We want to sell a planetary gear motor for radio-controlled trucks in 1:14 and 1:16 scale. It hangs under the floor, drives the axles through a cardan shaft, and gets fitted at home. It'll carry our name, with about 50,000 a year made under contract; aim for €10 ex works. The factory makes small motors and gearboxes. It has no gear-cutting machines, and gearboxes go together by hand at a bench.

It runs on 12 V, about 56 W in, from a normal brushed-motor speed controller that reverses, brakes and has an adjustable current limit. We need 450 rpm at 0.549 N m, both ways, and gears that stand peaks of 1.18 N m. From 25 °C it should hold the rated load for eight minutes, or 0.35 N m all afternoon, with the outside below 80 °C. It must also start at -10 °C. The cardan can put 78 N sideways on the shaft 10 mm ahead of the mounting face, and 34 N inward on its end. Keep free play at the shaft under 1.5 degrees so the truck doesn't jerk, and keep it quiet, because these trucks play engine sounds. Dry tracks only, but it gets shaken.

Room is 125 mm from shaft tip to terminals and 42 mm across; stay under 420 g. The bracket takes a 32 mm round face with a 20 mm h9 pilot, 3 mm high, and four M3 threads on a 26 mm circle. Nothing else may stand proud of that face outside the pilot. The coupling slides 15 mm on to a 6 mm shaft, and its set screw wants a flat 12 mm long, 5.5 mm across. Customers solder on their own leads, so give them two tabs, and put the radio suppression inside.

The designer's answer:

**What the truck asks for**

1. Rated output is 0.549 N m × 47.1 rad/s = 26 W. From 56 W, that leaves 30 W as heat, so cooling matters as much as strength.
2. The gears are sized at 1.18 N m. The shaft is sized at 78 N, 10 mm ahead of the face.

**Getting from motor speed to 450 rpm**

3. A small 12 V motor works well near 8,700 rpm, so the ratio is about 19. One planetary stage would be shortest. But even with a 38 mm ring inside the 42 mm limit, its sun would be 38 / 18.2 = 2.1 mm across, thinner than the 3.175 mm motor shaft. I use two stages.
4. Both share one ring of 46 teeth, module 0.5. Suns of 17 and 11 teeth give (1 + 46/17) × (1 + 46/11) = 19.2. Separate rings would add a piece and another joint to centre. The ring is also the housing wall: 35 mm outside, 19.1 mm long.
5. Each stage has three planets. At the peak, each second-stage pin takes 1.18 / 0.0072 / 3 = 55 N, and each tooth contact half of that. With a form factor of 0.3, tooth bending is 27 / (5.5 × 0.5 × 0.3) = 33 MPa. That is easy for steel and too much for lasting service in acetal, so these planets are sintered steel. They and their sun have to be hardened against wear.
6. The first stage carries about a fifth of that torque. Its teeth see some 5 N, or 7 MPa, so acetal planets serve there and keep the fastest meshes quiet.
7. The first carrier floats and is centred by its meshes, which helps the planets share load. Tooth and bore clearances add up to 1.1 degrees at the output. Closer teeth would cut that, but the second stage must absorb about 0.10 mm of radial error.

**Holding the shaft in a thin flange**

8. Two flanged ball bearings, 6 × 12 × 4, sit in one bore with centres 4.9 mm apart. The side load puts 78 × 13.9 / 4.9 = 221 N on the front one and 143 N on the other. Bronze bushes are cheaper, but their running clearance would add to the gears' radial error.
9. The bearing flanges face outward, with the carrier's hub behind and a shim and circlip in front. Thrust either way ends on a flange, not on a press fit.
10. The shaft is C45 steel. Bending at the front bearing is 78 × 9 = 702 N mm, or 33 MPa. Two flats, 4 mm across, drive the carrier, and the end is staked over.
11. Both flanges are zinc castings that fit 0.8 mm into the ring. Two lugs on the front flange can take the whole torque at 1.18 / 0.0146 / 2 = 40 N each, so the tie screws only clamp. Their heads sit 1.3 mm below the mounting face.

**A motor that fits the room**

12. Two ferrite arcs face a 23 mm, five-pole core over a 0.4 mm gap. I estimate 0.29 mWb a pole. With 240 conductors that gives 240 × 0.29 / 6.28 = 11 mN m/A, about 10,000 rpm free.
13. Half of that flux returns through each side of the can. Beside an air vent about 47 mm of its length is left, and a 1 mm wall would need 3.1 T, more than steel carries. A 0.6 mm sleeve, 35 mm long, brings it to 2.1 T, about where mild steel saturates. A 1.6 mm can would also do, but then every tab, collar and stop has to be formed in 1.6 mm steel. The sleeve's slit lies over a magnet's middle, where the yoke carries no flux.
14. The rotor runs in oil-filled bronze bushes. Three planets balance the side forces on the pinion, so ball bearings here would spend money for little.
15. Brushes ride on stamped leaf springs, which need fewer pieces than box holders with coil springs. Their face is 20 mm², or 24 A/cm² at 4.7 A. Pigtails carry the current past the springs.
16. A closed can would keep dust out, but 30 W has to leave and the tracks are dry. A fan draws air over the brushes and out of two side vents. Its blades are radial, so it works both ways.
17. Two capacitors to the can and a ring varistor on the commutator suppress noise at its source. No leads are fitted.

**How each piece is made at 50,000 a year**

- Die-cast zinc: both flanges, with lugs and pockets to size; registers and bores turned afterwards.
- Pressed and sintered steel: ring, pinion, second planets and both carriers. The die forms the teeth, as the factory can't cut them. Pin holes are reamed.
- Pressed bronze: rotor bushes, sized and never cut, so that their pores stay open.
- Turned: output shaft, brass thrust bush.
- Headed and ground: planet pins.
- Turned and ground: rotor shaft.
- Stamped: can, sleeve, laminations, commutator bars, terminals, brush arms, wear washer.
- Bent wire: magnet spring.
- Moulded: acetal planets, glass-filled nylon fan, glass-filled polyester cap, phenolic commutator hub.
- Bought: bearings, magnets, brushes, winding wire, slot resin, screws, shim, circlip, fibre washers and suppression parts.

**Order at the bench**

1. Press the rotor shaft into the stack, insulate, bond on the commutator, wind, fit varistor and fan, skim and balance. Add thrust bush and washers.
2. Fit front bush, magnets and magnet spring in the can. Fit the rear bush in the cap, then both brush sets.
3. Put the cap on the rotor, slide both into the can and fold two tabs. Add sleeve, pinion and rear flange.
4. Press the pins into both carriers and stake the output shaft.
5. Fit bearings and shaft in the front flange. Pick a shim that leaves up to 0.1 mm of end play, then fit the circlip.
6. Stack ring, steel planets, first carrier, acetal planets and wear washer from the rear, with grease.
7. Lower the motor on and tighten four M2.5 tie screws crosswise, with thread lock.

For service, those four screws open the gearbox. The motor's folded tabs make it a replacement unit.

**Check against the brief**

- Length 125 mm: met, 110.5 mm.
- Width 42 mm: met, 37 mm over the sleeve.
- Mass 420 g: met, 362 g.
- Bracket, coupling and two solder tabs: met. The 32 mm face has a 20 mm h9 pilot, 3 mm high, and four M3 threads on 26 mm; 15.6 mm of 6 mm shaft is free ahead of the circlip, with a flat 12 mm long, 5.5 mm across.
- 450 rpm at 0.549 N m from 56 W: to be tested. It assumes about 65 % gear efficiency and the estimated flux.
- 1.18 N m peak: to be tested for wear. The controller must be set to 7.5 A. Less 0.8 A of free current, and with the gears at a favourable 80 %, that gives 6.7 A × 0.0112 × 19.2 × 0.8 = 1.15 N m. In braking, friction adds to the load: 8.3 A × 0.0112 × 19.2 / 0.65 = 2.7 N m, so the brake needs its own limit of about 2.7 A.
- Safe when stalled: missed. A stall would draw 30 A, and there is no slip clutch or cut-out; I traded that protection for cost and length, but a jammed truck with its controller set wrong could burn the winding and catch fire. No motor may be sold until it has a thermal cut-out that has passed stall tests at 7.5 and 30 A. The model still lacks that cut-out. Its type has to be worked out first: even at 7.5 A, a stall puts 7.5² × 0.4 = 22.5 W into winding and brushes with the fan at rest, against 9 W at the rated 4.7 A. It must carry 4.7 A for eight minutes in a warm cap and let short peaks of 7.5 A pass, yet open before the winding exceeds the 180 °C of its enamel, and break 30 A safely. Then it needs a place between one terminal and its brush. Both the arm and the pigtail join the terminal there, so that terminal has to become two insulated pieces.
- Eight minutes at rated load: to be tested. At an estimated 0.5 W/K, 30 W would end 60 K up; 362 g of mostly metal reaches about 46 K in that time, so 71 °C. It needs a metal bracket and won't hold rated load without a break.
- 0.35 N m all afternoon: to be tested; an estimated 22 W gives 25 + 22 / 0.5 = 69 °C.
- Start at -10 °C: to be tested with the chosen grease.
- Shaft loads: shaft met. The circlip groove sees 30 MPa in bending and 32 MPa in torsion, the tenon 57 MPa in torsion. With notch factors of 3 for the groove and 2 for the tenon, each comes to about 200 MPa combined; C45 bears some 250 MPa in fatigue. The bearings' 221 N, with the 34 N of thrust on top, is to be tested.
- Free play 1.5 degrees: not shown yet. Nominal sizes give 1.1 degrees; the rest is only 0.05 mm at the second planets' pins, so teeth and bores need limits to suit. If the ring slipped, the 0.15 mm of play at its lugs would add 0.6 degrees, a miss, so the tie screws need a set torque that prevents it.
- Quiet running, shaking and suppression: to be tested.
- Seller's name: not in the model yet; it needs a place, such as the sleeve.
- €10: not costed; quotes are needed before release. Pressed gears, cast flanges, bronze rotor bushes and leaf-spring brushes serve it.
- Weak spots: only 0.5 mm of ring stands between the tooth roots and the tie-screw holes; if it cracks in trials, the screws must be thinner. The vents admit dust, so wear has to be checked in a dusty run. The grease is kept in only by close joints, bearing shields and the bracket's screws, as the M3 holes open into the ring's teeth. They should end blind, which also keeps long screws off the ring.

design.py (build123d, millimetres) builds the pieces and their assembly, and ends with product, the parts list, where each made piece names the folder of its shop programs. Its other words: bodies: what moves as one, the first standing still; joins: how the copies of a body hold; joints: a tree, each at 0 in the pose drawn; flexible: thin and springy; couples: gears, screws, belts and cables; springs: their two ends; cables: drawn only; order: each copy with the way it comes from, and how far; show: about six seconds of the product at work; stands: false if it is held, hung or bolted down; mounted: what a wall, door or bench holds; set: formed after fitting; in_place: wound, tied or threaded where it sits; yearly: how many are made in a year; spec: the ratings, loads, sizes and flows of such a product; drives: what moves each axis; tolerances: datums, sizes and fits that matter, by piece. Part 1 of 2:

FILE: design.py
"""Planetary gear motor: 32 mm two-stage reducer, 19.2:1, on a five-pole 12 V brushed motor.

Every piece is built with its z along the motor's axis, from the output toward the terminals.
Angles about that axis count from the far side (0) over the top (90).
"""
from math import acos, asin, cos, degrees, pi, radians, sin, tan

from build123d import *


# ---------------------------------------------------------------- housing of the reducer
FLANGE_D = 32
FRONT_T = 5.9
REAR_T, REAR_TURNED = 5.2, 1.8  # so much of the rim is turned, the rest stays as cast
PILOT_D, PILOT_H = 20, 3
EDGE = 0.3  # lead-in chamfer
MOUNT_CIRCLE, MOUNT_THREAD = 26, 3  # 4 x M3 on a 26 mm pitch circle, right through, for the chassis bracket
TIE_CIRCLE, TIE_ANGLE = 28, 45
TIE_THREAD, TIE_PITCH, TIE_HOLE, TIE_LENGTH = 2.5, 0.45, 2.7, 25
TIE_HEAD_D, TIE_HEAD_H = 4.5, 1.7  # JIS B 1111
POCKET_W, POCKET_DEPTH = 5, 3
CAST_DRAFT, PIN_DRAFT, RIM_DRAFT, CAST_FILLET = 3, 2, 1, 0.4
CORING_R, CORING_RIB, CORING_BOSS, CORING_DEPTH = (8.6, 13.4), 1.8, 6.6, 3.2  # pockets that even out the cast walls
FRONT_CORING, REAR_CORING = range(0, 360, TIE_ANGLE), (TIE_ANGLE, 90, 180 + TIE_ANGLE, 270)
ROUND_CORING_D, ROUND_CORING_R, ROUND_CORING_ANGLE = 2.8, 10.2, 28
RING_D, RING_L, RING_CHAMFER = 35, 19.1, 0.7
REGISTER_DEPTH, REGISTER_PLAY = 0.8, 0.02  # both flanges are centred in the ring's ends
LUG_R, LUG_ANGLE, LUG_L, LUG_W, LUG_H = 14.6, 22.5, 4, 1.6, 1.4  # two on each flange clock the ring and take its torque
LUG_DRAFT, LUG_PLAY = 7, (0.15, 0.3, 0.2)  # play in the ring's pockets: along, across and below
MOTOR_SCREW_SPACING, MOTOR_THREAD, MOTOR_PITCH, MOTOR_SCREW_L = 25, 3, 0.5, 5  # 540 motor face; the screws lie between the magnets
MOTOR_HEAD_D, MOTOR_HEAD_H = 5, 2  # small pan heads, which leave a wall between their counterbores and the register
MOTOR_SCREW_HOLE, MOTOR_SCREW_SINK, MOTOR_SCREW_SINK_DEPTH = 3.3, 5.4, 3.3
WEAR_D, WEAR_HOLE, WEAR_T = 22.1, 11, 0.3
WEAR_TAB_R, WEAR_TAB_W = 11.8, (0.9, 0.45)  # two tabs key the washer in the ring's teeth

# ---------------------------------------------------------------- output
SHAFT_D, SHAFT_OUT, SHAFT_PLAY = 6, 19.5, 0.01  # 6 mm g6, for the cardan coupling
FLAT_L, FLAT_ACROSS = 12, 5.5
OUTPUT_ANGLE = 156  # where the flat looks
TENON_ACROSS, TENON_GRIP = 4, 0.01  # two flats drive the shaft, lightly pressed into the carrier
STAKE, STAKE_H, STAKE_STOCK = 0.7, 0.5, 0.85  # the tenon stands 0.85 proud and is spread to a head 0.7 wider all round
STAKE_RECESS_D, STAKE_RECESS_DEPTH = 8.2, 0.6
BEARING_D, BEARING_W, BEARING_INNER_LAND, BEARING_OUTER_LAND = 12, 4, 7.7, 10.2  # MF126ZZ
BEARING_FLANGE_D, BEARING_FLANGE_T, BEARING_FLANGE_PLAY = 13.6, 0.8, 0.2
BEARING_GRIP = 0.01  # a light press in one bore; their flanges, the hub and the circlip hold the bearings both ways
SHIM_D, SHIM_BORE, SHIM_T = 8, 6.1, 0.2  # picked at assembly to leave the shaft up to 0.1 of end play
CLIP_T, CLIP_GROOVE_D, CLIP_GROOVE_W = 0.7, 5.7, 0.8  # DIN 471, 6 mm

# ---------------------------------------------------------------- gears
MODULE, PRESSURE_ANGLE = 0.5, radians(20)
RING_TEETH, RING_TIP_R = 46, 11.15
PLANETS = 3
SUN_1, PLANET_1, ORBIT_1, FACE_1 = 17, 14, 7.9, 4.5
SUN_2, PLANET_2, ORBIT_2, FACE_2 = 11, 17, 7.2, 5.5
STEEL_THINNING, ACETAL_THINNING, RING_THINNING = 0.025, 0.06, 0.055  # each tooth's share of the backlash, 1.1 degrees at the output
RATIO_1, RATIO_2 = 1 + RING_TEETH / SUN_1, 1 + RING_TEETH / SUN_2  # 3.706 x 5.182 = 19.2
CARRIER_D, CARRIER_1_T, CARRIER_2_T = 21.6, 3, 3.3
RELIEF_D, RELIEF_DEPTH = 10.4, 0.5  # in the first carrier, so that the pinion never rubs on it
HUB_D, HUB_H = 7.7, 0.3
PIN_1_D, PIN_1_L, PIN_2_D, PIN_2_L = 2.5, 7.4, 3, 8.6
PIN_GRIP = 0.01  # 0.005 to 0.015 within the tolerances; about 370 MPa round the hole
PIN_HEAD, PIN_HEAD_LAND, PIN_SUNK = 0.25, 0.1, 0.1  # a countersunk head stops each pin below the front of its carrier
PLANET_1_BORE, PLANET_2_BORE = 2.6, 3.04
PINION_W, PINION_PLAY = 5, 0.03  # a flat drives it and retaining compound holds it, so that its hub isn't strained
SIDE_PLAY = 0.15  # at each face of a planet
GATE_R, GATE_WELL_D, GATE_WELL_DEPTH = 2.3, 1.1, 0.5  # keeps the gate's scar off the wear washer
PUNCH_LAND = 0.15  # a pressed chamfer ends in a flat

# ---------------------------------------------------------------- stator
CAN_D, CAN_L, CAN_T, CAN_CORNER = 35.8, 54.7, 1, 2
CAN_BOSS_D, CAN_BOSS_H, CAN_BOSS_HOLE, CAN_BOSS_CORNER = 13, 4, 7, 0.5  # 540 motor face
CAN_BOSS_PLAY = 0.1  # in the rear flange; the pressed bush swells the boss by 0.07 of it
COLLAR_D, COLLAR_H, COLLAR_TAPER = 4, 1.1, 0.25  # collars drawn from the metal of their holes carry the motor's threads
RIM_BANDS, RIM_STEP = (4, 1.6), 0.05  # the mouth is sized in two steps, so far from the rim
VENT_W, VENT_L, VENT_Z = 7, 12, 44.1
LANCE_R, LANCE_DEPTH, LANCE_ANGLE, LANCE_Z = 1.35, 0.7, 30, 3.5
SIDE_LANCE_Z = 21  # under the sleeve
TAB_W, TAB_L, TAB_BEND = 4, 3.1, 0.3
KEY_W, KEY_L = 8, 1.5
SLEEVE_T, SLEEVE_L, SLEEVE_Z, SLEEVE_SLIT = 0.6, 35, 3.8, 3.2
SLEEVE_GRIP, SLEEVE_PRELOAD = 0.04, 8  # free, it closes so many degrees further and its ends just stay apart
POLE_ANGLE = 90  # the sleeve's slit lies over the middle of a magnet, where the yoke carries no flux
MAGNET_BORE, MAGNET_L, MAGNET_ARC, BOND_LINE = 23.8, 35, 140, 0.05
SPRING_WIRE, SPRING_LEG, SPRING_Z, SPRING_BITE, SPRING_PRELOAD = 1.2, 22, 8, 0.03, 8
BUSH_L, BUSH_BORE, BUSH_GRIP, BUSH_CHAMFER = 4, 3.205, 0.09, 0.5
FLUTES, FLUTE_D, FLUTE_DEPTH, FLUTE_PLAY = 3, 2, 0.45, 0.1  # they key the rear bush to ribs of the cap

# ---------------------------------------------------------------- rotor
ROTOR_SHAFT_D, ROTOR_SHAFT_L, ROTOR_SHAFT_OUT = 3.175, 70, 3
KNURL_D, KNURL_RAMP = 3.26, 0.3  # the knurl lies in the core only
ROTOR_FLAT_ACROSS, ROTOR_FLAT_L = 2.6, PINION_W
POLES = 5
CORE_D, CORE_BORE, CORE_Z = 23, 3.2, 8
LAMINATIONS, LAMINATION_T = 60, 0.5  # the die stacks them to 30 +-0.25, with a sheet more or less as the strip runs
INTERLOCK_D, INTERLOCK_H, INTERLOCK_R = 0.8, 0.2, 7  # a half-sheared peg on each tooth locks a sheet in the next
KEYWAY_W, KEYWAY_R, HUB_KEY_L, HUB_KEY_PLAY = 1.3, 3, 1.2, 0.1  # the key times the commutator to the slots
TOOTH_W, SLOT_R, SLOT_MOUTH, SLOT_CORNER = 2.8, (3.6, 10.3), 2, 0.7
EPOXY_T, EPOXY_END_T = 0.2, 0.3
TURNS, WIRE_D = 24, 0.5  # with 0.29 mWb a pole: 11.2 mN m per A, 10,000 rpm free, 0.4 ohm with the brushes
WIRE_BEDDING, LAYER_R = 0.03, 7.7  # two layers a slot
COIL_SPAN = 2 * 360 / POLES
HEAD_R, HEAD_W, HEAD_H, HEAD_LIFT = (4.1, 6.8, 9.3), 2.3, 3.7, 0.35  # end turns, 68 % full: each winds outward over its neighbour
LEAD_FEET = ((6.3, 52), (7.9, 100))  # radius and angle at which a coil's ends leave it
COMMUTATOR_D, COMMUTATOR_L, COMMUTATOR_BORE = 9, 10, 3.2  # bonded on the plain shaft
SEGMENT_T, SEGMENT_L, SEGMENT_GAP, SLIT_DEPTH, SKIM = 0.8, 8.2, 0.7, 0.6, 0.1  # the track is turned down by the skim after winding
CLAW_W, CLAW_L, CLAW_ANGLE = 1.6, 1.8, 60  # each bar's free end dips into the resin
TANG_W, TANG_R, TANG_BEND, FORK_W, FORK_R = 2.8, 7.8, 0.5, 0.96, 6.5  # both coil ends are wedged in the tang's fork and fused
COMMUTATOR_ANGLE = COIL_SPAN / 2 - 180 / POLES  # the brushes stand in line with the magnets
NECK_D, COMMUTATOR_COLLAR_D, COMMUTATOR_COLLAR = 5.8, 11.8, (-0.6, 2.3)
VARISTOR_D, VARISTOR_BORE, VARISTOR_T = 15.4, 12, 1
FAN_D, FAN_BORE, FAN_WALL, FAN_STAND = 30, 21.1, 1, 1.2
FAN_BLADES, FAN_BLADE_H, FAN_LEG_L, FAN_LEG_PLAY = 10, 4.3, 3, 0.1  # its legs stand in the slots' mouths
THRUST_D, THRUST_FLANGE_D, THRUST_FLANGE_T, THRUST_GRIP = 5, 6.5, 0.8, 0.02
THRUST_GAP, END_PLAY = 0.8, 0.3  # the thrust bush stands clear of the core; it is pressed to the length that leaves this play in its can
WASHER_D, WASHER_BORE, WASHER_T = 9, 3.15, 0.3  # pushed on; they fling the bushes' oil clear of the bars and the winding

# ---------------------------------------------------------------- end cap
CAP_T, CAP_BOSS_D, CAP_BOSS_H = 2.3, 16, 1.7
CAP_WALL, CAP_SKIRT_L, CAP_HOLE = 1.4, 5, 4.5
CAP_BUSH_GRIP = 0.1  # on the crests of the crush ribs
CRUSH_RIBS, CRUSH_RIB_W, CRUSH_RIB_H, CRUSH_RIB_RAMP = 6, 0.4, 0.15, 0.6  # they hold the bush and spare the seat's wall, in which the melt's fronts meet
INLET_R, INLET_W, INLET_ARC = 10.2, 2.8, 44  # four slots let the fan's air in over the brushes
MOULD_DRAFT = 1
NOTCH_W, NOTCH_R = 4.3, 14.3
TERMINAL_SPACING, TERMINAL_T, TERMINAL_OUT = 27.5, 0.5, 5.4
TERMINAL_W, TERMINAL_EYE, TERMINAL_EYE_IN, TERMINAL_GRIP = 4, 2, 2.2, 0.06
EAR_OUT, EAR_H, NICK_DEPTH, NICK_L = 0.6, 0.4, 0.5, 1.5  # ears staked from the blade's edges, on to the cap
HOLDER_H, PAD_W = 2.2, 6  # the terminal's shoulders seat on a holder inside the cap
BRIDGE_H, TERMINAL_LEG = 1.5, (1, 5.6)  # the arm is welded on a leg to one side, which leaves it a long free root
ARM_T, ARM_W, ARM_BEND_R, ARM_TIP = 0.2, 5, 4, 3
ARM_KNEE, ARM_KNEE_Y = 2, 2.3  # a knee in the root offsets its bending, so that the brush stays in line with the magnets
ARM_PRELOAD = (10, 16)  # degrees at the knee and the bow: 0.85 N on a new brush and 0.4 N after 3 mm of wear
BRUSH_W, BRUSH_L, BRUSH_H, BRUSH_SHANK = 4, 5, 5, (2.4, 3, 0.8)
BRUSH_GRIP = 0.08  # the arm's window bites into the shank
PIGTAIL_D = 0.8  # copper braid; it takes the current past the arm
CAPACITOR_D, CAPACITOR_T, CAPACITOR_R, CAPACITOR_ANGLE, LEAD_D = 4.6, 2.2, 11.8, -42, 0.5
LEAD_PINCHED = 0.3  # what the cap leaves of an earth lead's thickness

# ---------------------------------------------------------------- places along the axis, from the mounting face
RING_AT = FRONT_T - REGISTER_DEPTH
REAR_AT = RING_AT + RING_L - REGISTER_DEPTH
MOTOR_AT = REAR_AT + REAR_T
CAP_AT = MOTOR_AT + CAN_L
PLANET_2_AT = FRONT_T + HUB_H + CARRIER_2_T + SIDE_PLAY
CARRIER_1_AT = PLANET_2_AT + FACE_2 + SIDE_PLAY
PLANET_1_AT = CARRIER_1_AT + CARRIER_1_T + SIDE_PLAY
CLIP_AT = -PILOT_H - SHIM_T - CLIP_T
ROTOR_SHAFT_AT = CAP_AT + CAP_T + ROTOR_SHAFT_OUT - ROTOR_SHAFT_L
CORE_AT, CORE_L = MOTOR_AT + CORE_Z, LAMINATIONS * LAMINATION_T
CAP_SEAT_FLOOR = CAP_T + CAP_BOSS_H - CAP_WALL
REAR_BUSH_AT = CAP_AT + CAP_SEAT_FLOOR - BUSH_L
THRUST_AT = MOTOR_AT + CAN_T + WASHER_T + END_PLAY / 2
COMMUTATOR_AT = REAR_BUSH_AT - END_PLAY / 2 - WASHER_T - COMMUTATOR_L
NECK_L = COMMUTATOR_AT - CORE_AT - CORE_L
THRUST_L = CORE_AT - THRUST_GAP - THRUST_AT

CAN_R, BORE_R = CAN_D / 2, CAN_D / 2 - CAN_T
BUSH_D = CAN_BOSS_D - 2 * CAN_T
CAP_SEAT_D = BUSH_D + BUSH_GRIP - CAP_BUSH_GRIP
AXIS_HEIGHT = CAN_R + SLEEVE_T
ARM_X, ARM_Y = (TERMINAL_SPACING - TERMINAL_T) / 2, COMMUTATOR_D / 2 + BRUSH_H
ARM_Z = -HOLDER_H - BRIDGE_H - 0.2 - ARM_W / 2
SPRING_R = BORE_R - BOND_LINE - SPRING_WIRE / 2
SPRING_ANGLE = 90 - MAGNET_ARC / 2 - degrees(asin((SPRING_WIRE / 2 - SPRING_BITE) / SPRING_R))
SPRING_HALF_W = SPRING_R * sin(radians(SPRING_ANGLE))


# ================================================================ sketches
def polar(r, angle):
    return (r * cos(radians(angle)), r * sin(radians(angle)))


def outline(*corners):
    """A closed outline; a third number rounds that corner."""
    with BuildSketch() as sketch:
        Polygon(*[corner[:2] for corner in corners], align=None)
        for x, y, *radius in corners:
            if radius:
                fillet(sketch.vertices().sort_by_distance((x, y, 0))[0], radius[0])
    return sketch.sketch


def half_section(*corners):
    """Half of a turned section, as (radius, z) corners."""
    return Plane.XZ * outline(*corners)


def involute(angle):
    return tan(angle) - angle


def shift_for(teeth, distance):
    """The profile shift with which two gears of so many teeth together run at that centre distance."""
    working = acos(MODULE * teeth / 2 * cos(PRESSURE_ANGLE) / distance)
    return (involute(working) - involute(PRESSURE_ANGLE)) * teeth / (2 * tan(PRESSURE_ANGLE))


PLANET_1_SHIFT = -shift_for(RING_TEETH - PLANET_1, ORBIT_1)
PLANET_2_SHIFT = -shift_for(RING_TEETH - PLANET_2, ORBIT_2)
SUN_1_SHIFT = shift_for(SUN_1 + PLANET_1, ORBIT_1) - PLANET_1_SHIFT
SUN_2_SHIFT = shift_for(SUN_2 + PLANET_2, ORBIT_2) - PLANET_2_SHIFT


def toothed(teeth, shift, thinning, root_r, flank_from, flank_to, tip_r):
    """Involute teeth, the first along +x; arcs through root_r and tip_r join the flanks."""
    base_r = MODULE * teeth / 2 * cos(PRESSURE_ANGLE)
    at_base = (pi / 2 + 2 * shift * tan(PRESSURE_ANGLE) - thinning / MODULE) / teeth + involute(PRESSURE_ANGLE)
    radii = [flank_from + (flank_to - flank_from) * (k / 5) ** 1.5 for k in range(6)]
    flank = [(r, degrees(at_base - involute(acos(min(base_r / r, 1))))) for r in radii]
    pitch = 360 / teeth
    with BuildSketch() as sketch:
        with BuildLine():
            for middle in [k * pitch for k in range(teeth)]:
                rising = [polar(r, middle - half) for r, half in flank]
                falling = [polar(r, middle + half) for r, half in reversed(flank)]
                Spline(rising)
                ThreePointArc(rising[-1], polar(tip_r, middle), falling[0])
                Spline(falling)
                ThreePointArc(falling[-1], polar(root_r, middle + pitch / 2), polar(flank_from, middle + pitch - flank[0][1]))
        make_face()
    return sketch.sketch


def spur_gear(teeth, shift, thinning=STEEL_THINNING):
    pitch_r = MODULE * teeth / 2
    tip_r = pitch_r + MODULE * (1 + shift)
    return toothed(teeth, shift, thinning, pitch_r - MODULE * (1.3 - shift), pitch_r * cos(PRESSURE_ANGLE), tip_r, tip_r)


def ring_teeth():
    pitch_r = MODULE * RING_TEETH / 2
    return toothed(RING_TEETH, 0, -RING_THINNING, RING_TIP_R, RING_TIP_R, pitch_r + 1.05 * MODULE, pitch_r + 1.25 * MODULE)


def flatted(d, *flats):
    """A circle with a flat at each of these x."""
    with BuildSketch() as sketch:
        Circle(d / 2)
        for x in flats:
            with Locations((x + (d if x > 0 else -d) / 2, 0)):
                Rectangle(d, d, mode=Mode.SUBTRACT)
    return sketch.sketch


def coring(face, angles, beyond=0.0):
    """Pockets between a flange's screw bosses, one after each of these angles; the cores reach so far beyond the face."""
    with BuildPart() as pocket:
        with BuildSketch(Plane.XY.offset(face - CORING_DEPTH)) as floor:
            Circle(CORING_R[1])
            Circle(CORING_R[0], mode=Mode.SUBTRACT)
            Polygon((0, 0), polar(FLANGE_D, 0), polar(FLANGE_D, TIE_ANGLE), align=None, mode=Mode.INTERSECT)
            with PolarLocations(MOUNT_CIRCLE / 2, 2, 0, 2 * TIE_ANGLE):
                Circle(CORING_BOSS / 2, mode=Mode.SUBTRACT)
                Rectangle(FLANGE_D, CORING_RIB, mode=Mode.SUBTRACT)
            fillet(floor.vertices(), 0.55)
        extrude(amount=CORING_DEPTH + beyond, taper=-CAST_DRAFT)
        fillet(pocket.edges().group_by(Axis.Z)[0], CAST_FILLET)
    return [pocket.part.rotate(Axis.Z, angle) for angle in angles]


def slot(inset=0.0, mouth=True):
    """A winding slot of the core, along +x, less an inset all round."""
    with BuildSketch() as sketch:
        Circle(SLOT_R[1] - inset)
        Circle(SLOT_R[0] + inset, mode=Mode.SUBTRACT)
        Polygon((0, 0), polar(CORE_D, -180 / POLES), polar(CORE_D, 180 / POLES), align=None, mode=Mode.INTERSECT)
        with PolarLocations(CORE_D / 2, 2, -180 / POLES, 720 / POLES):
            Rectangle(CORE_D, TOOTH_W + 2 * inset, mode=Mode.SUBTRACT)
        fillet(sketch.vertices(), SLOT_CORNER - inset)
        if mouth:
            with Locations((CORE_D / 2, 0)):
                Rectangle(4, SLOT_MOUTH)
    return sketch.sketch


def slots(inset=0.0, mouth=True):
    one = slot(inset, mouth).face()
    return [one.rotate(Axis.Z, k * 360 / POLES) for k in range(POLES)]


def wire(d, bend_r, *points):
    """A round wire through these points."""
    with BuildPart() as run:
        with BuildLine() as path:
            FilletPolyline(*points, radius=bend_r)
        with BuildSketch(Plane(points[0], z_dir=Vector(points[1]) - Vector(points[0]))):
            Circle(d / 2)
        sweep(path=path.line)
    return run.part


# ================================================================ reducer
def lugs(face, way, play=(0, 0, 0)):
    """Two lugs on the face at this z, pointing along way; with play, the ring's pockets for them."""
    with BuildPart() as pair:
        with BuildSketch(Plane.XY.offset(face)):
            with PolarLocations(LUG_R, 2, way * LUG_ANGLE):
                SlotOverall(LUG_L + play[0], LUG_W + play[1], rotation=90)
        extrude(amount=way * (LUG_H + play[2]), taper=LUG_DRAFT)
    return pair.part


def bearing_mouth(face, way):
    """Section of the counterbore for a bearing's flange and the lead-in behind it, from the face inward."""
    seat, sink, floor = (BEARING_D - BEARING_GRIP) / 2, (BEARING_FLANGE_D + BEARING_FLANGE_PLAY) / 2, face + way * BEARING_FLANGE_T
    lip = seat + EDGE + BEARING_FLANGE_T - sink
    return [(sink + lip, face), (sink, face + way * lip), (sink, floor), (seat + EDGE, floor), (seat, floor + way * EDGE)]


def make_front_flange():
    r, pilot = FLANGE_D / 2, PILOT_D / 2
    with BuildPart() as part:
        revolve(half_section((pilot - EDGE, -PILOT_H), (pilot, EDGE - PILOT_H), (pilot, 0), (r - EDGE, 0), (r, EDGE), (r, FRONT_T - EDGE), (r - EDGE, FRONT_T),
                             *bearing_mouth(FRONT_T, -1), *reversed(bearing_mouth(-PILOT_H, 1))), Axis.Z)
        add(screw_pockets(), mode=Mode.SUBTRACT)
        add(coring(FRONT_T, FRONT_CORING), mode=Mode.SUBTRACT)
        add(lugs(FRONT_T, 1))
        with PolarLocations(TIE_CIRCLE / 2, 4, TIE_ANGLE):
            Hole(TIE_HOLE / 2)
        with PolarLocations(MOUNT_CIRCLE / 2, 4):
            Hole(MOUNT_THREAD / 2)
    return part.part


def screw_pockets(beyond=0.0):
    """Pockets for the tie screws' heads, open to the rim."""
    with BuildPart() as pockets:
        with BuildSketch(Plane.XY.offset(POCKET_DEPTH)):
            with PolarLocations(TIE_CIRCLE / 2 + 2, 4, TIE_ANGLE):
                SlotCenterToCenter(4, POCKET_W)
        extrude(amount=-POCKET_DEPTH - beyond, taper=-CAST_DRAFT)
    return pockets.part


def round_coring(beyond=0.0):
    """Small pockets to each side of the motor screws."""
    r, floor = ROUND_CORING_D / 2, REAR_T - CORING_DEPTH
    with BuildPart() as pocket:
        revolve(half_section((0, floor), (r, floor, CAST_FILLET), (r + tan(radians(CAST_DRAFT)) * (CORING_DEPTH + beyond), REAR_T + beyond), (0, REAR_T + beyond)), Axis.Z)
    return [Pos(*polar(ROUND_CORING_R, middle + side)) * pocket.part for middle in (0, 180) for side in (-ROUND_CORING_ANGLE, ROUND_CORING_ANGLE)]


def motor_screw_seats():
    """Counterbores and holes, cast to size."""
    sink, hole, floor, draft = MOTOR_SCREW_SINK / 2, MOTOR_SCREW_HOLE / 2, MOTOR_SCREW_SINK_DEPTH, tan(radians(PIN_DRAFT))
    with BuildPart() as seat:
        revolve(half_section((0, 0), (sink + draft * floor, 0), (sink, floor), (hole + draft * (REAR_T - floor), floor), (hole, REAR_T), (0, REAR_T)), Axis.Z)
    return [Pos(*polar(MOTOR_SCREW_SPACING / 2, a)) * seat.part for a in (0, 180)]


def rear_flange_back():
    """Section of the side that stays as cast, from the turned register round to the bore's chamfer."""
    rim, bore = FLANGE_D / 2 - tan(radians(RIM_DRAFT)) * (REAR_T - EDGE - REAR_TURNED), (CAN_BOSS_D + CAN_BOSS_PLAY) / 2
    return [(FLANGE_D / 2, REAR_TURNED), (rim, REAR_T - EDGE), (rim - EDGE, REAR_T), (bore + CAN_BOSS_CORNER, REAR_T)]


def make_rear_flange():
    r, bore = FLANGE_D / 2, (CAN_BOSS_D + CAN_BOSS_PLAY) / 2
    with BuildPart() as part:
        revolve(half_section((bore, 0), (r - EDGE, 0), (r, EDGE), *rear_flange_back(), (bore, REAR_T - CAN_BOSS_CORNER)), Axis.Z)
        add(coring(REAR_T, REAR_CORING), mode=Mode.SUBTRACT)
        add(round_coring(), mode=Mode.SUBTRACT)
        add(motor_screw_seats(), mode=Mode.SUBTRACT)
        add(lugs(0, -1))
        with PolarLocations(TIE_CIRCLE / 2, 4, TIE_ANGLE):
            Hole(TIE_THREAD / 2)
    return part.part


def make_ring_gear():
    r, register = RING_D / 2, (FLANGE_D + REGISTER_PLAY) / 2
    with BuildPart() as part:
        revolve(half_section((0, REGISTER_DEPTH), (register, REGISTER_DEPTH, 0.2), (register, 0), (r - RING_CHAMFER, 0), (r, RING_CHAMFER),
                             (r, RING_L - RING_CHAMFER), (r - RING_CHAMFER, RING_L), (register, RING_L),
                             (register, RING_L - REGISTER_DEPTH, 0.2), (0, RING_L - REGISTER_DEPTH)), Axis.Z)
        extrude(ring_teeth(), amount=RING_L, mode=Mode.SUBTRACT)
        add([lugs(REGISTER_DEPTH, 1, LUG_PLAY), lugs(RING_L - REGISTER_DEPTH, -1, LUG_PLAY)], mode=Mode.SUBTRACT)
        with PolarLocations(TIE_CIRCLE / 2, 4, TIE_ANGLE):
            Hole(TIE_HOLE / 2)
    return part.part


def make_wear_washer():
    root, tip = WEAR_TAB_W
    with BuildPart() as part:
        with BuildSketch():
            Circle(WEAR_D / 2)
            with PolarLocations(0, 2):
                add(outline((WEAR_D / 2 - 0.02, -root / 2), (WEAR_TAB_R, -tip / 2, 0.15), (WEAR_TAB_R, tip / 2, 0.15), (WEAR_D / 2 - 0.02, root / 2)))
            Circle(WEAR_HOLE / 2, mode=Mode.SUBTRACT)
        extrude(amount=WEAR_T)
    return part.part


def tenon_section(grown=0.0):
    """The shaft's two-flat end, so much larger all round."""
    return flatted(SHAFT_D - SHAFT_PLAY + 2 * grown, -TENON_ACROSS / 2 - grown, TENON_ACROSS / 2 + grown).rotate(Axis.Z, 90)


TENON_L = HUB_H + CARRIER_2_T - STAKE_RECESS_DEPTH


def make_output_shaft(staked=True):
    r, groove = (SHAFT_D - SHAFT_PLAY) / 2, CLIP_AT + CLIP_GROOVE_W
    with BuildPart() as part:
        revolve(half_section((0, -SHAFT_OUT), (r - EDGE, -SHAFT_OUT), (r, EDGE - SHAFT_OUT), (r, CLIP_AT), (CLIP_GROOVE_D / 2, CLIP_AT),
                             (CLIP_GROOVE_D / 2, groove), (r, groove), (r, FRONT_T), (0, FRONT_T)), Axis.Z)
        with Locations((FLAT_ACROSS - r, 0, -SHAFT_OUT)):
            Box(r, SHAFT_D, FLAT_L, align=(Align.MIN, Align.CENTER, Align.MIN), mode=Mode.SUBTRACT)
        extrude(Pos(0, 0, FRONT_T) * tenon_section(), amount=TENON_L + (0 if staked else STAKE_STOCK))
        if staked:
            extrude(Pos(0, 0, FRONT_T + TENON_L) * tenon_section(STAKE), amount=STAKE_H)
        else:
            chamfer(part.edges().group_by(Axis.Z)[-1], EDGE)
    return part.part


def pin_seats(orbit, d, hole, face):
    """A carrier's three holes, each countersunk in the face at this z for the head of a pin of diameter d."""
    cone = d / 2 + PIN_HEAD + PIN_HEAD_LAND + PIN_SUNK
    with BuildPart() as seat:
        revolve(half_section((0, 0), (cone, 0), (hole / 2, cone - hole / 2), (hole / 2, CARRIER_2_T), (0, CARRIER_2_T)), Axis.Z)
    return [Pos(*polar(orbit, k * 360 / PLANETS), face) * seat.part for k in range(PLANETS)]


def make_output_carrier(pin_hole=PIN_2_D - PIN_GRIP):
    recess, top = STAKE_RECESS_D / 2, HUB_H + CARRIER_2_T
    with BuildPart() as part:
        revolve(half_section((0, 0), (HUB_D / 2, 0), (HUB_D / 2 + EDGE, HUB_H), (CARRIER_D / 2, HUB_H), (CARRIER_D / 2, top),
                             (recess + 0.1, top), (recess, TENON_L), (0, TENON_L)), Axis.Z)
        extrude(tenon_section(-TENON_GRIP / 2), amount=top, mode=Mode.SUBTRACT)
        chamfer(part.faces().sort_by(Axis.Z)[0].inner_wires()[0].edges(), EDGE)
        add(pin_seats(ORBIT_2, PIN_2_D, pin_hole, HUB_H), mode=Mode.SUBTRACT)
    return part.part


def tooth_lead_in(teeth, shift, z):
    """What a sun's tips lack at their front end, z, so that they slide in between the planets."""
    land = MODULE * (teeth / 2 + 1 + shift) - PUNCH_LAND
    with BuildPart() as ring:
        revolve(half_section((land - EDGE, z), (land + 1, z), (land + 1, z + EDGE), (land, z + EDGE)), Axis.Z)
    return ring.part


def make_first_carrier(pin_hole=PIN_1_D - PIN_GRIP):
    """The first stage's carrier, in one piece with the second stage's sun."""
    with BuildPart() as part:
        with BuildSketch():
            Circle(CARRIER_D / 2)
        extrude(amount=CARRIER_1_T)
        add(pin_seats(ORBIT_1, PIN_1_D, pin_hole, 0), mode=Mode.SUBTRACT)
        with BuildSketch(Plane.XY.offset(CARRIER_1_T - RELIEF_DEPTH)):
            Circle(RELIEF_D / 2)
        extrude(amount=RELIEF_DEPTH, taper=-10, mode=Mode.SUBTRACT)
        extrude(spur_gear(SUN_2, SUN_2_SHIFT), amount=-FACE_2)
        add(tooth_lead_in(SUN_2, SUN_2_SHIFT, -FACE_2), mode=Mode.SUBTRACT)
    return part.part


def make_first_planet():
    with BuildPart() as part:
        extrude(spur_gear(PLANET_1, PLANET_1_SHIFT, ACETAL_THINNING), amount=FACE_1)
        revolve(bore_section(PLANET_1_BORE, FACE_1, PLANET_1_BORE / 2 + EDGE), Axis.Z, mode=Mode.SUBTRACT)
        with BuildSketch(Plane.XY.offset(FACE_1)):
            with Locations((GATE_R, 0)):
                Circle(GATE_WELL_D / 2)
        extrude(amount=-GATE_WELL_DEPTH, taper=10, mode=Mode.SUBTRACT)
    return part.part


def make_second_planet(bore=PLANET_2_BORE):
    with BuildPart() as part:
        extrude(spur_gear(PLANET_2, PLANET_2_SHIFT), amount=FACE_2)
        revolve(bore_section(bore, FACE_2, PLANET_2_BORE / 2 + EDGE), Axis.Z, mode=Mode.SUBTRACT)
    return part.part


def bore_section(d, length, mouth_r):
    """A bore with a lead-in at both ends."""
    lead = mouth_r - d / 2
    return half_section((0, 0), (mouth_r, 0), (d / 2, lead), (d / 2, length - lead), (mouth_r, length), (0, length))


def pin_section(d, length, stock=0.0):
    """Half of a planet's pin, from the head to the point, with so much stock a side on the shank."""
    r, head = d / 2, d / 2 + PIN_HEAD
    return [(0, 0), (head, 0), (head, PIN_HEAD_LAND), (r + stock, PIN_HEAD_LAND + PIN_HEAD - stock), (r + stock, length - EDGE - stock), (r - EDGE, length), (0, length)]


def planet_pin(d, length):
    with BuildPart() as part:
        revolve(half_section(*pin_section(d, length)), Axis.Z)
    return part.part


def make_first_pin():
    return planet_pin(PIN_1_D, PIN_1_L)


def make_second_pin():
    return planet_pin(PIN_2_D, PIN_2_L)


def pinion_bore():
    return flatted(ROTOR_SHAFT_D + PINION_PLAY, ROTOR_FLAT_ACROSS - (ROTOR_SHAFT_D - PINION_PLAY) / 2)


def make_pinion():
    with BuildPart() as part:
        extrude(spur_gear(SUN_1, SUN_1_SHIFT), amount=PINION_W)
        extrude(pinion_bore(), amount=PINION_W, mode=Mode.SUBTRACT)
        chamfer(part.faces().sort_by(Axis.Z)[-1].inner_wires()[0].edges(), EDGE)
        add(tooth_lead_in(SUN_1, SUN_1_SHIFT, 0), mode=Mode.SUBTRACT)
    return part.part


# ================================================================ stator
def can_section(length=CAN_L, hole_r=CAN_BOSS_HOLE / 2):
    """The outside and the inside of the drawn cup, each from the axis to the rim."""
    boss, small, large = CAN_BOSS_D / 2, CAN_BOSS_CORNER, CAN_BOSS_CORNER + CAN_T
    bands = [(CAN_R + (k + up) * RIM_STEP, CAN_L - band + up * RIM_STEP) for k, band in enumerate(RIM_BANDS) for up in (0, 1)]
    outside = [(hole_r, -CAN_BOSS_H), (boss, -CAN_BOSS_H, large), (boss, 0, small), (CAN_R, 0, CAN_CORNER), *bands, (bands[-1][0], length)]
    inside = [(hole_r, CAN_T - CAN_BOSS_H), (boss - CAN_T, CAN_T - CAN_BOSS_H, small), (boss - CAN_T, CAN_T, large),
              (BORE_R, CAN_T, CAN_CORNER - CAN_T), (BORE_R, length)]
    return outside, inside


def lance_places():
    """Each stop's sheared edge: x outward, z toward the magnet that it holds."""
    ends = [Plane((*polar(CAN_R, a), LANCE_Z), x_dir=(*polar(1, a), 0), z_dir=(0, 0, 1))
            for middle in (POLE_ANGLE, POLE_ANGLE + 180) for a in (middle - LANCE_ANGLE, middle + LANCE_ANGLE)]
    sides = [Plane((*polar(CAN_R, a), SIDE_LANCE_Z), x_dir=(*polar(1, a), 0), z_dir=(*polar(1, a + way), 0))
             for a, way in ((POLE_ANGLE - MAGNET_ARC / 2, 90), (MAGNET_ARC / 2 - POLE_ANGLE, -90))]
    return [place.location for place in ends + sides]


def collars():
    r, top = COLLAR_D / 2, CAN_T + COLLAR_H
    with BuildPart() as collar:
        revolve(half_section((0, CAN_T / 2), (r + 0.6, CAN_T / 2), (r + 0.6, CAN_T), (r, CAN_T, 0.3), (r - COLLAR_TAPER, top, 0.2), (0, top)), Axis.Z)
    return [Pos(*polar(MOTOR_SCREW_SPACING / 2, a)) * collar.part for a in (0, 180)]


def make_can(staked=True):
    outside, inside = can_section()
    ledge, tab_angle = CAN_L - TAB_L, 2 * degrees(asin(TAB_W / CAN_D))
    with BuildPart() as part:
        revolve(half_section(*outside, *reversed(inside)).rotate(Axis.Z, -30), Axis.Z)
        if staked:
            # Two tabs of the rim are folded down on the end cap
            root, tip = ledge - 2 * TAB_BEND, NOTCH_R + 0.2
            rim = half_section((BORE_R - 1, root), (CAN_R + 1, root), (CAN_R + 1, CAN_L), (BORE_R - 1, CAN_L))
            tab = half_section((BORE_R, root), (CAN_R, root), (CAN_R, ledge + CAN_T, TAB_BEND + CAN_T), (tip, ledge + CAN_T), (tip, ledge), (BORE_R, ledge, TAB_BEND))
            for middle in (90, 270):
                revolve(rim.rotate(Axis.Z, middle - tab_angle / 2), Axis.Z, tab_angle, mode=Mode.SUBTRACT)
                revolve(tab.rotate(Axis.Z, middle - tab_angle / 2), Axis.Z, tab_angle)
            # Half-sheared stops for the magnets
            with BuildPart(mode=Mode.PRIVATE) as hood:
                revolve(outline((-LANCE_DEPTH, 0), (0.2, 0), (0.2, -LANCE_R - 0.2), (-LANCE_DEPTH, LANCE_DEPTH - LANCE_R)), Axis.X, 180)
            add([place * Pos(-CAN_T, 0, 0) * hood.part for place in lance_places()])
            add([place * hood.part for place in lance_places()], mode=Mode.SUBTRACT)
        add(collars())
        with PolarLocations(MOTOR_SCREW_SPACING / 2, 2):
            Cylinder(MOTOR_THREAD / 2, 6 * CAN_T, mode=Mode.SUBTRACT)
        with BuildSketch(Plane.YZ):
            with Locations((0, VENT_Z)):
                SlotOverall(VENT_L, VENT_W)
        extrude(amount=CAN_D, both=True, mode=Mode.SUBTRACT)
        with Locations((-CAN_R, 0, CAN_L)):
            Box(4 * CAN_T, KEY_W, 2 * KEY_L, mode=Mode.SUBTRACT)
    return part.part


SLEEVE_R = CAN_R - SLEEVE_GRIP / 2
SLEEVE_ARC = 360 - 2 * degrees(asin(SLEEVE_SLIT / 2 / AXIS_HEIGHT))


def make_sleeve():
    """Flux sleeve, with its slit along +x."""
    wall = half_section((SLEEVE_R, 0), (SLEEVE_R + SLEEVE_T, 0), (SLEEVE_R + SLEEVE_T, SLEEVE_L), (SLEEVE_R, SLEEVE_L))
    with BuildPart() as part:
        revolve(wall.rotate(Axis.Z, 180 - SLEEVE_ARC / 2), Axis.Z, SLEEVE_ARC)
    return part.part


def make_magnet():
    inner, outer = MAGNET_BORE / 2, BORE_R - BOND_LINE
    arc = half_section((inner + EDGE, 0), (outer, 0), (outer, MAGNET_L), (inner + EDGE, MAGNET_L), (inner, MAGNET_L - EDGE), (inner, EDGE))
    with BuildPart() as part:
        revolve(arc.rotate(Axis.Z, -MAGNET_ARC / 2), Axis.Z, MAGNET_ARC)
    return part.part


def make_magnet_spring():
    """A hairpin whose legs press the magnets on to the wall and their stops while the adhesive sets."""
    with BuildPart() as part:
        with BuildLine() as path:
            first = Line((0, -SPRING_HALF_W, SPRING_HALF_W + SPRING_LEG), (0, -SPRING_HALF_W, SPRING_HALF_W))
            bow = ThreePointArc(first @ 1, (0, 0, 0), (0, SPRING_HALF_W, SPRING_HALF_W))
            Line(bow @ 1, bow @ 1 + (0, 0, SPRING_LEG))
        with BuildSketch(Plane(first @ 0, z_dir=(0, 0, -1))):
            Circle(SPRING_WIRE / 2)
        sweep(path=path.line)
    return part.part


def flutes(play=0.0):
    """The bush's flutes; with play, the ribs that stand in them."""
    with BuildSketch() as sketch:
        with PolarLocations((BUSH_D + FLUTE_D) / 2 - FLUTE_DEPTH, FLUTES, 90):
            Circle((FLUTE_D - play) / 2)
    return sketch.sketch


def make_rotor_bush(bore=BUSH_BORE):
    r, c = (BUSH_D + BUSH_GRIP) / 2, BUSH_CHAMFER
    land = r - PUNCH_LAND
    with BuildPart() as part:
        revolve(half_section((0, 0), (land - c, 0), (land, c), (r, c), (r, BUSH_L - c), (land, BUSH_L - c), (land - c, BUSH_L), (0, BUSH_L)), Axis.Z)
        revolve(bore_section(bore, BUSH_L, BUSH_BORE / 2 + EDGE), Axis.Z, mode=Mode.SUBTRACT)
        extrude(flutes(), amount=BUSH_L, mode=Mode.SUBTRACT)
    return part.part


# ================================================================ rotor
KNURL_FROM, KNURL_TO = CORE_AT - ROTOR_SHAFT_AT, CORE_AT + CORE_L - ROTOR_SHAFT_AT
TOOTH_ANGLE = 180 / POLES


def make_rotor_shaft():
    r, knurl = ROTOR_SHAFT_D / 2, KNURL_D / 2
    with BuildPart() as part:
        revolve(half_section((0, 0), (r - EDGE, 0), (r, EDGE), (r, KNURL_FROM - KNURL_RAMP), (knurl, KNURL_FROM), (knurl, KNURL_TO), (r, KNURL_TO + KNURL_RAMP),
                             (r, ROTOR_SHAFT_L - EDGE), (r - EDGE, ROTOR_SHAFT_L), (0, ROTOR_SHAFT_L)), Axis.Z)
        with Locations((ROTOR_FLAT_ACROSS - r, 0, 0)):
            Box(r, KNURL_D, ROTOR_FLAT_L, align=(Align.MIN, Align.CENTER, Align.MIN), mode=Mode.SUBTRACT)
    return part.part


def interlocks(z):
    with BuildSketch(Plane.XY.offset(z)) as sketch:
        with PolarLocations(INTERLOCK_R, POLES, TOOTH_ANGLE):
            Circle(INTERLOCK_D / 2)
    return sketch.sketch


def make_lamination():
    with BuildPart() as part:
        with BuildSketch():
            Circle(CORE_D / 2)
            Circle(CORE_BORE / 2, mode=Mode.SUBTRACT)
            with PolarLocations(KEYWAY_R / 2, 1, TOOTH_ANGLE):
                RectangleRounded(KEYWAY_R, KEYWAY_W, 0.25, mode=Mode.SUBTRACT)
            add(slots(), mode=Mode.SUBTRACT)
        extrude(amount=LAMINATION_T)
        extrude(interlocks(LAMINATION_T), amount=INTERLOCK_H)
        extrude(interlocks(0), amount=INTERLOCK_H, mode=Mode.SUBTRACT)
    return part.part


def make_slot_insulation():
    """Epoxy fused on the slots' walls and both ends of the core."""
    with BuildPart() as part:
        with BuildSketch(Plane.XY.offset(-EPOXY_END_T), Plane.XY.offset(CORE_L)):
            Circle(CORE_D / 2 - EPOXY_T)
            Circle(NECK_D / 2 + 0.1, mode=Mode.SUBTRACT)
        extrude(amount=EPOXY_END_T)
        extrude(slots(mouth=False), amount=CORE_L)
        extrude([Pos(0, 0, -EPOXY_END_T) * opening for opening in slots(EPOXY_T)], amount=CORE_L + 2 * EPOXY_END_T, mode=Mode.SUBTRACT)
        extrude(interlocks(CORE_L), amount=INTERLOCK_H, mode=Mode.SUBTRACT)
    return part.part


def make_coil():
    """One coil: down the bottom of one slot, back along the top of the next but one, and two leads into the forks of neighbouring tangs."""
    room, tang_z = slot(EPOXY_T + 0.05, mouth=False), CORE_L + NECK_L
    lead_z = (CORE_L + HEAD_LIFT + HEAD_H + tang_z) / 2
    with BuildLine() as turn:
        ThreePointArc(*[polar(r, k * COIL_SPAN / 2) for k, r in enumerate(HEAD_R)])
    with BuildSketch() as head:
        SlotArc(turn.edge(), HEAD_W)
    with BuildSketch() as lower:
        add(room)
        Circle(LAYER_R, mode=Mode.INTERSECT)
    with BuildSketch() as sides:
        add(room.rotate(Axis.Z, COIL_SPAN))
        Circle(LAYER_R + 0.1, mode=Mode.SUBTRACT)
        add(lower.sketch)
    with BuildPart() as part:
        extrude(Pos(0, 0, -HEAD_LIFT) * head.sketch, amount=HEAD_H, dir=(0, 0, -1))
        extrude(Pos(0, 0, CORE_L + HEAD_LIFT) * head.sketch, amount=HEAD_H, dir=(0, 0, 1))
        crowns = part.edges().group_by(Axis.Z)
        fillet(crowns[0] + crowns[-1], 1)
        extrude(Pos(0, 0, -EPOXY_T) * sides.sketch, amount=CORE_L + 2 * EPOXY_T, dir=(0, 0, 1))
        extrude(Pos(0, 0, -HEAD_LIFT) * (sides.sketch & head.sketch), amount=CORE_L + 2 * HEAD_LIFT, dir=(0, 0, 1))
        for foot, tang, way in zip(LEAD_FEET, (COMMUTATOR_ANGLE, COMMUTATOR_ANGLE + 360 / POLES), (1, -1)):
            fork = Vector(FORK_R + WIRE_D, way * ((FORK_W - WIRE_D) / 2 + WIRE_BEDDING)).rotate(Axis.Z, tang)
            add(wire(WIRE_D, 0.3, (*polar(*foot), CORE_L + HEAD_H / 2), (*polar(*foot), lead_z), (fork.X, fork.Y, lead_z), (fork.X, fork.Y, tang_z + SEGMENT_T - 0.05)))
    return part.part


BAR_R = COMMUTATOR_D / 2 + SKIM
SEGMENT_ARC = 360 / POLES - degrees(2 * SEGMENT_GAP / COMMUTATOR_D)
TRACK_FROM = COMMUTATOR_COLLAR[1] + 0.2


def segment_section(claw_l=CLAW_L):
    """The outside and the inside of a commutator bar as formed, each from the tang to the claw's tip."""
    knee = SEGMENT_L + 0.6
    tip = Vector(BAR_R, knee) + Vector(polar(claw_l, 90 + CLAW_ANGLE))
    under = tip + Vector(polar(SEGMENT_T, 180 + CLAW_ANGLE))
    return ([(TANG_R, SEGMENT_T), (BAR_R, SEGMENT_T, TANG_BEND), (BAR_R, knee), (tip.X, tip.Y)],
            [(TANG_R, 0), (BAR_R - SEGMENT_T, 0, TANG_BEND + SEGMENT_T), (BAR_R - SEGMENT_T, knee - SEGMENT_T * tan(radians(CLAW_ANGLE / 2))), (under.X, under.Y)])


def make_commutator_segment(skimmed=True, limit=0.0):
    """limit: so much more on the sheared edges of tang and claw."""
    outside, inside = segment_section(CLAW_L + limit)
    with BuildPart() as part:
        revolve(half_section(*outside, *reversed(inside)).rotate(Axis.Z, -SEGMENT_ARC / 2), Axis.Z, SEGMENT_ARC)
        with GridLocations(1, TANG_W + 2 * limit + TANG_R, 1, 2):
            Box(3 * TANG_R, TANG_R, 2 * TRACK_FROM, mode=Mode.SUBTRACT)
        with Locations((FORK_R, 0, 0)):
            Box(TANG_R, FORK_W, 4 * SEGMENT_T, align=(Align.MIN, Align.CENTER, Align.CENTER), mode=Mode.SUBTRACT)
        with Locations((0, 0, SEGMENT_L)), GridLocations(1, CLAW_W + 2 * limit + TANG_R, 1, 2):
            Box(3 * TANG_R, TANG_R, 2 * CLAW_L, align=(Align.CENTER, Align.CENTER, Align.MIN), mode=Mode.SUBTRACT)
        if skimmed:
            revolve(half_section((BAR_R - SKIM, TRACK_FROM), (TANG_R, TRACK_FROM), (TANG_R, COMMUTATOR_L), (BAR_R - SKIM, COMMUTATOR_L)).rotate(Axis.Z, 180), Axis.Z, mode=Mode.SUBTRACT)
    return part.part


def hub_section(bore_front=COMMUTATOR_BORE, bore_back=COMMUTATOR_BORE):
    neck, collar, seat = NECK_D / 2, COMMUTATOR_COLLAR_D / 2, COMMUTATOR_D / 2 - SLIT_DEPTH
    front, back = COMMUTATOR_COLLAR
    draft, mouth = tan(radians(MOULD_DRAFT)), COMMUTATOR_BORE / 2 + EDGE
    return [(mouth, -NECK_L), (neck - draft * NECK_L, -NECK_L), (neck, front, 0.4), (BAR_R, front), (BAR_R + SEGMENT_T, 0), (collar, 0), (collar - draft * back, back),
            (seat, back), (seat - 0.09, COMMUTATOR_L), (bore_back / 2, COMMUTATOR_L), (bore_front / 2, mouth - bore_front / 2 - NECK_L)]


def hub_key():
    inner, outer = COMMUTATOR_BORE / 2 + EDGE, NECK_D / 2 - 0.15
    with BuildPart() as key:
        with Locations((inner, 0, -NECK_L)):
            Box(outer - inner, KEYWAY_W - HUB_KEY_PLAY, HUB_KEY_L, align=(Align.MIN, Align.CENTER, Align.MAX))
        chamfer(key.edges().group_by(Axis.Z)[0].filter_by(Axis.X), 0.2)
    return key.part


def make_commutator_hub():
    """Phenolic resin, moulded into the five bars: its collar closes over their roots and its nose over their claws."""
    bar = make_commutator_segment()
    with BuildPart() as part:
        revolve(half_section(*hub_section()).rotate(Axis.Z, 180 / POLES), Axis.Z)
        add(hub_key())
        with PolarLocations(0, POLES):
            add(bar, mode=Mode.SUBTRACT)
    return part.part


def make_fan():
    """A ring of radial blades behind the magnets, which throws air out through the can's vents; z = 0 on the core's end."""
    bore, foot, back = FAN_BORE / 2, CORE_D / 2, FAN_STAND + FAN_WALL
    with BuildPart() as part:
        revolve(half_section((bore, 0), (foot, 0), (foot, FAN_STAND, 0.3), (FAN_D / 2, FAN_STAND), (FAN_D / 2, back), (bore, back)), Axis.Z)
        with BuildSketch(Plane.XY.offset(back)):
            with PolarLocations((FAN_D + FAN_BORE) / 4, FAN_BLADES):
                RectangleRounded((FAN_D - FAN_BORE) / 2 - 0.2, FAN_WALL, 0.3)
        extrude(amount=FAN_BLADE_H, taper=MOULD_DRAFT)
        with BuildSketch():
            with PolarLocations(foot, POLES):
                Rectangle(4 * FAN_WALL, SLOT_MOUTH - FAN_LEG_PLAY)
            Circle(foot, mode=Mode.INTERSECT)
            Circle(bore, mode=Mode.SUBTRACT)
        extrude(amount=-FAN_LEG_L)
        chamfer(part.edges().group_by(Axis.Z)[0].filter_by(GeomType.LINE), EDGE)
    return part.part

def make_thrust_bush():
    bore = (ROTOR_SHAFT_D - THRUST_GRIP) / 2
    with BuildPart() as part:
        revolve(half_section((bore, 0), (THRUST_FLANGE_D / 2, 0), (THRUST_FLANGE_D / 2, THRUST_FLANGE_T), (THRUST_D / 2, THRUST_FLANGE_T, 0.2),
                             (THRUST_D / 2, THRUST_L), (bore + EDGE, THRUST_L), (bore, THRUST_L - EDGE)), Axis.Z)
    return part.part


# ================================================================ end cap and brush gear, z = 0 on the can's rim
def notch_floors():
    """The ledges on which the can's tabs are folded."""
    with BuildSketch(Plane.XY.offset(-TAB_L)) as sketch:
        with PolarLocations(NOTCH_R + 3, 2, 90):
            Rectangle(6, NOTCH_W)
    return sketch.sketch


def make_end_cap():
    draft, crest = tan(radians(MOULD_DRAFT)), CAP_SEAT_D / 2
    boss, seat, top, skirt = CAP_BOSS_D / 2, crest + CRUSH_RIB_H, CAP_T + CAP_BOSS_H, BORE_R - CAP_WALL
    hub = CAP_SEAT_FLOOR - BUSH_L
    with BuildPart() as part:
        revolve(half_section((CAP_HOLE / 2, top), (boss - draft * CAP_BOSS_H, top, 0.4), (boss, CAP_T, 0.3), (CAN_R - draft * CAP_T, CAP_T, 0.4), (CAN_R, 0),
                             (BORE_R, 0), (BORE_R - 0.05, EDGE - CAP_SKIRT_L), (BORE_R - 0.05 - EDGE, -CAP_SKIRT_L),
                             (skirt, -CAP_SKIRT_L), (skirt - draft * CAP_SKIRT_L, 0, 0.4), (seat + CAP_WALL + 0.1, 0, 0.4), (seat + CAP_WALL, hub),
                             (seat + EDGE, hub), (seat, hub + EDGE), (seat, CAP_SEAT_FLOOR), (CAP_HOLE / 2, CAP_SEAT_FLOOR)), Axis.Z)
        # Air inlets
        with BuildLine(mode=Mode.PRIVATE) as middle:
            CenterArc((0, 0), INLET_R, -INLET_ARC / 2, INLET_ARC)
        with BuildSketch():
            with PolarLocations(0, 4):
                SlotArc(middle.edge(), INLET_W)
        extrude(amount=CAP_T, taper=-MOULD_DRAFT, mode=Mode.SUBTRACT)
        # Ribs in the bush's seat
        extrude(Pos(0, 0, CAP_SEAT_FLOOR) * flutes(FLUTE_PLAY), amount=BUSH_CHAMFER - BUSH_L)
        # Crush ribs between them, each with a ramp toward the mouth
        rib = half_section((seat, hub + EDGE), (seat + EDGE, hub + EDGE), (seat + EDGE, CAP_SEAT_FLOOR), (crest, CAP_SEAT_FLOOR), (crest, hub + EDGE + CRUSH_RIB_RAMP))
        rib_arc = degrees(CRUSH_RIB_W / crest)
        for k in range(CRUSH_RIBS):
            revolve(rib.rotate(Axis.Z, k * 360 / CRUSH_RIBS - rib_arc / 2), Axis.Z, rib_arc)
        # Walls behind the notches, holders for the terminals, posts under the capacitors
        with BuildSketch():
            with PolarLocations(NOTCH_R + 0.3, 2, 90):
                RectangleRounded(3.2, NOTCH_W + 2 * CAP_WALL, 0.8)
        extrude(amount=-CAP_SKIRT_L, taper=MOULD_DRAFT)
        with BuildSketch():
            with PolarLocations(TERMINAL_SPACING / 2 + 0.5, 2):
                RectangleRounded(3.8, PAD_W + 0.4, 0.8)
        extrude(amount=-HOLDER_H, taper=MOULD_DRAFT)
        with BuildSketch():
            with PolarLocations(ARM_X + 0.9, 2):
                Rectangle(1.8, TERMINAL_W - TERMINAL_GRIP)
        extrude(amount=-HOLDER_H, taper=-MOULD_DRAFT, mode=Mode.SUBTRACT)
        with BuildSketch():
            with PolarLocations(CAPACITOR_R, 2, CAPACITOR_ANGLE):
                Circle(CAP_WALL * 0.75)
        extrude(amount=(CAPACITOR_T - LEAD_D) / 2 - CAP_SKIRT_L, taper=MOULD_DRAFT)
        # The key sets the brushes to the magnets
        with BuildSketch():
            Circle(CAN_R)
            Circle(BORE_R - 0.5, mode=Mode.SUBTRACT)
            with Locations((-CAN_R, 0)):
                Rectangle(4 * CAN_T, KEY_W - 0.1, mode=Mode.INTERSECT)
        extrude(amount=0.1 - KEY_L)
        extrude(notch_floors(), amount=TAB_L + CAP_T, taper=-MOULD_DRAFT, mode=Mode.SUBTRACT)
        chamfer([e for e in part.edges().filter_by(GeomType.CIRCLE).filter_by_position(Axis.Z, -TAB_L - 0.01, 0.01 - TAB_L) if e.length < 2 * NOTCH_W], TAB_BEND)
        with PolarLocations(TERMINAL_SPACING / 2, 2):
            Box(TERMINAL_T, TERMINAL_W - TERMINAL_GRIP, CAP_T, align=(Align.CENTER, Align.CENTER, Align.MIN), mode=Mode.SUBTRACT)
        # Grooves in which the capacitors' earth leads are pinched against the can
        with PolarLocations(BORE_R, 2, CAPACITOR_ANGLE):
            Box(2 * LEAD_PINCHED, 2 * LEAD_D, CAP_SKIRT_L, align=(Align.CENTER, Align.CENTER, Align.MAX), mode=Mode.SUBTRACT)
    return part.part


def terminal_corners(staked=True):
    """A solder tab, as (z, across) corners: the blade, then the bridge and its leg inside the cap."""
    foot, bridge, tip, edge, nick = ARM_Z - ARM_W / 2, -HOLDER_H - BRIDGE_H, CAP_T + TERMINAL_OUT, TERMINAL_W / 2, CAP_T + EAR_H
    ear = [(CAP_T, edge), (CAP_T, edge + EAR_OUT), (nick, edge + EAR_OUT), (nick + NICK_DEPTH, edge - NICK_DEPTH), (nick + NICK_L, edge)]
    side = [(-HOLDER_H, edge), *(ear if staked else []), (tip, edge, 1.2)]
    near, far = TERMINAL_LEG
    inside = [(-HOLDER_H, far, 0.4), (foot, far, 0.4), (foot, near, 0.4), (bridge, near, 0.3), (bridge, -PAD_W / 2, 0.4), (-HOLDER_H, -PAD_W / 2, 0.3)]
    return [(z, -y, *r) for z, y, *r in side] + side[::-1] + inside


def make_terminal(staked=True):
    with BuildPart() as part:
        with BuildSketch(Plane((0, 0, 0), x_dir=(0, 0, 1), z_dir=(1, 0, 0))):
            add(outline(*terminal_corners(staked)))
            with Locations((CAP_T + TERMINAL_OUT - TERMINAL_EYE_IN, 0)):
                Circle(TERMINAL_EYE / 2, mode=Mode.SUBTRACT)
        extrude(amount=TERMINAL_T)
    return part.part


def arm_corners(depth):
    """Root, knee, bow and tip of a brush arm, so far out from its inner face."""
    x, y, knee = ARM_X - ARM_T + depth, ARM_Y + depth, ARM_KNEE_Y + depth * tan(radians(ARM_KNEE / 2))
    return [(x, -TERMINAL_LEG[1]), (x, knee, ARM_BEND_R + depth), (x - (y - knee) * tan(radians(ARM_KNEE)), y, ARM_BEND_R + depth), (-ARM_TIP, y)]


def make_brush_arm():
    """A leaf spring from the terminal's leg round to the brush."""
    with BuildPart() as part:
        extrude(outline(*arm_corners(ARM_T), *reversed(arm_corners(0))), amount=ARM_W / 2, both=True)
        with Locations((0, ARM_Y, 0)):
            Box(BRUSH_SHANK[0], 4 * ARM_T, BRUSH_SHANK[1], mode=Mode.SUBTRACT)
    return part.part


# ================================================================ bought parts
def make_brush():
    """Its pigtail runs in a slack bow to the terminal's bridge."""
    beside, bridge, top = ARM_X - PIGTAIL_D / 2 + WIRE_BEDDING, -HOLDER_H - BRIDGE_H / 2 - ARM_Z, ARM_Y - 1
    with BuildPart() as part:
        with BuildSketch():
            Rectangle(BRUSH_W, ARM_Y, align=(Align.CENTER, Align.MIN))
            Circle(COMMUTATOR_D / 2, mode=Mode.SUBTRACT)
        extrude(amount=BRUSH_L / 2, both=True)
        with Locations((0, ARM_Y, 0)):
            Box(BRUSH_SHANK[0] + BRUSH_GRIP, BRUSH_SHANK[2], BRUSH_SHANK[1], align=(Align.CENTER, Align.MIN, Align.CENTER))
        add(wire(PIGTAIL_D, 1.5, (0, top, 1), (5, top, 1), (9, top - 1, bridge), (9.5, 2.5, bridge), (beside, 1.5, bridge), (beside, -PAD_W / 2, bridge)))
    return part.part
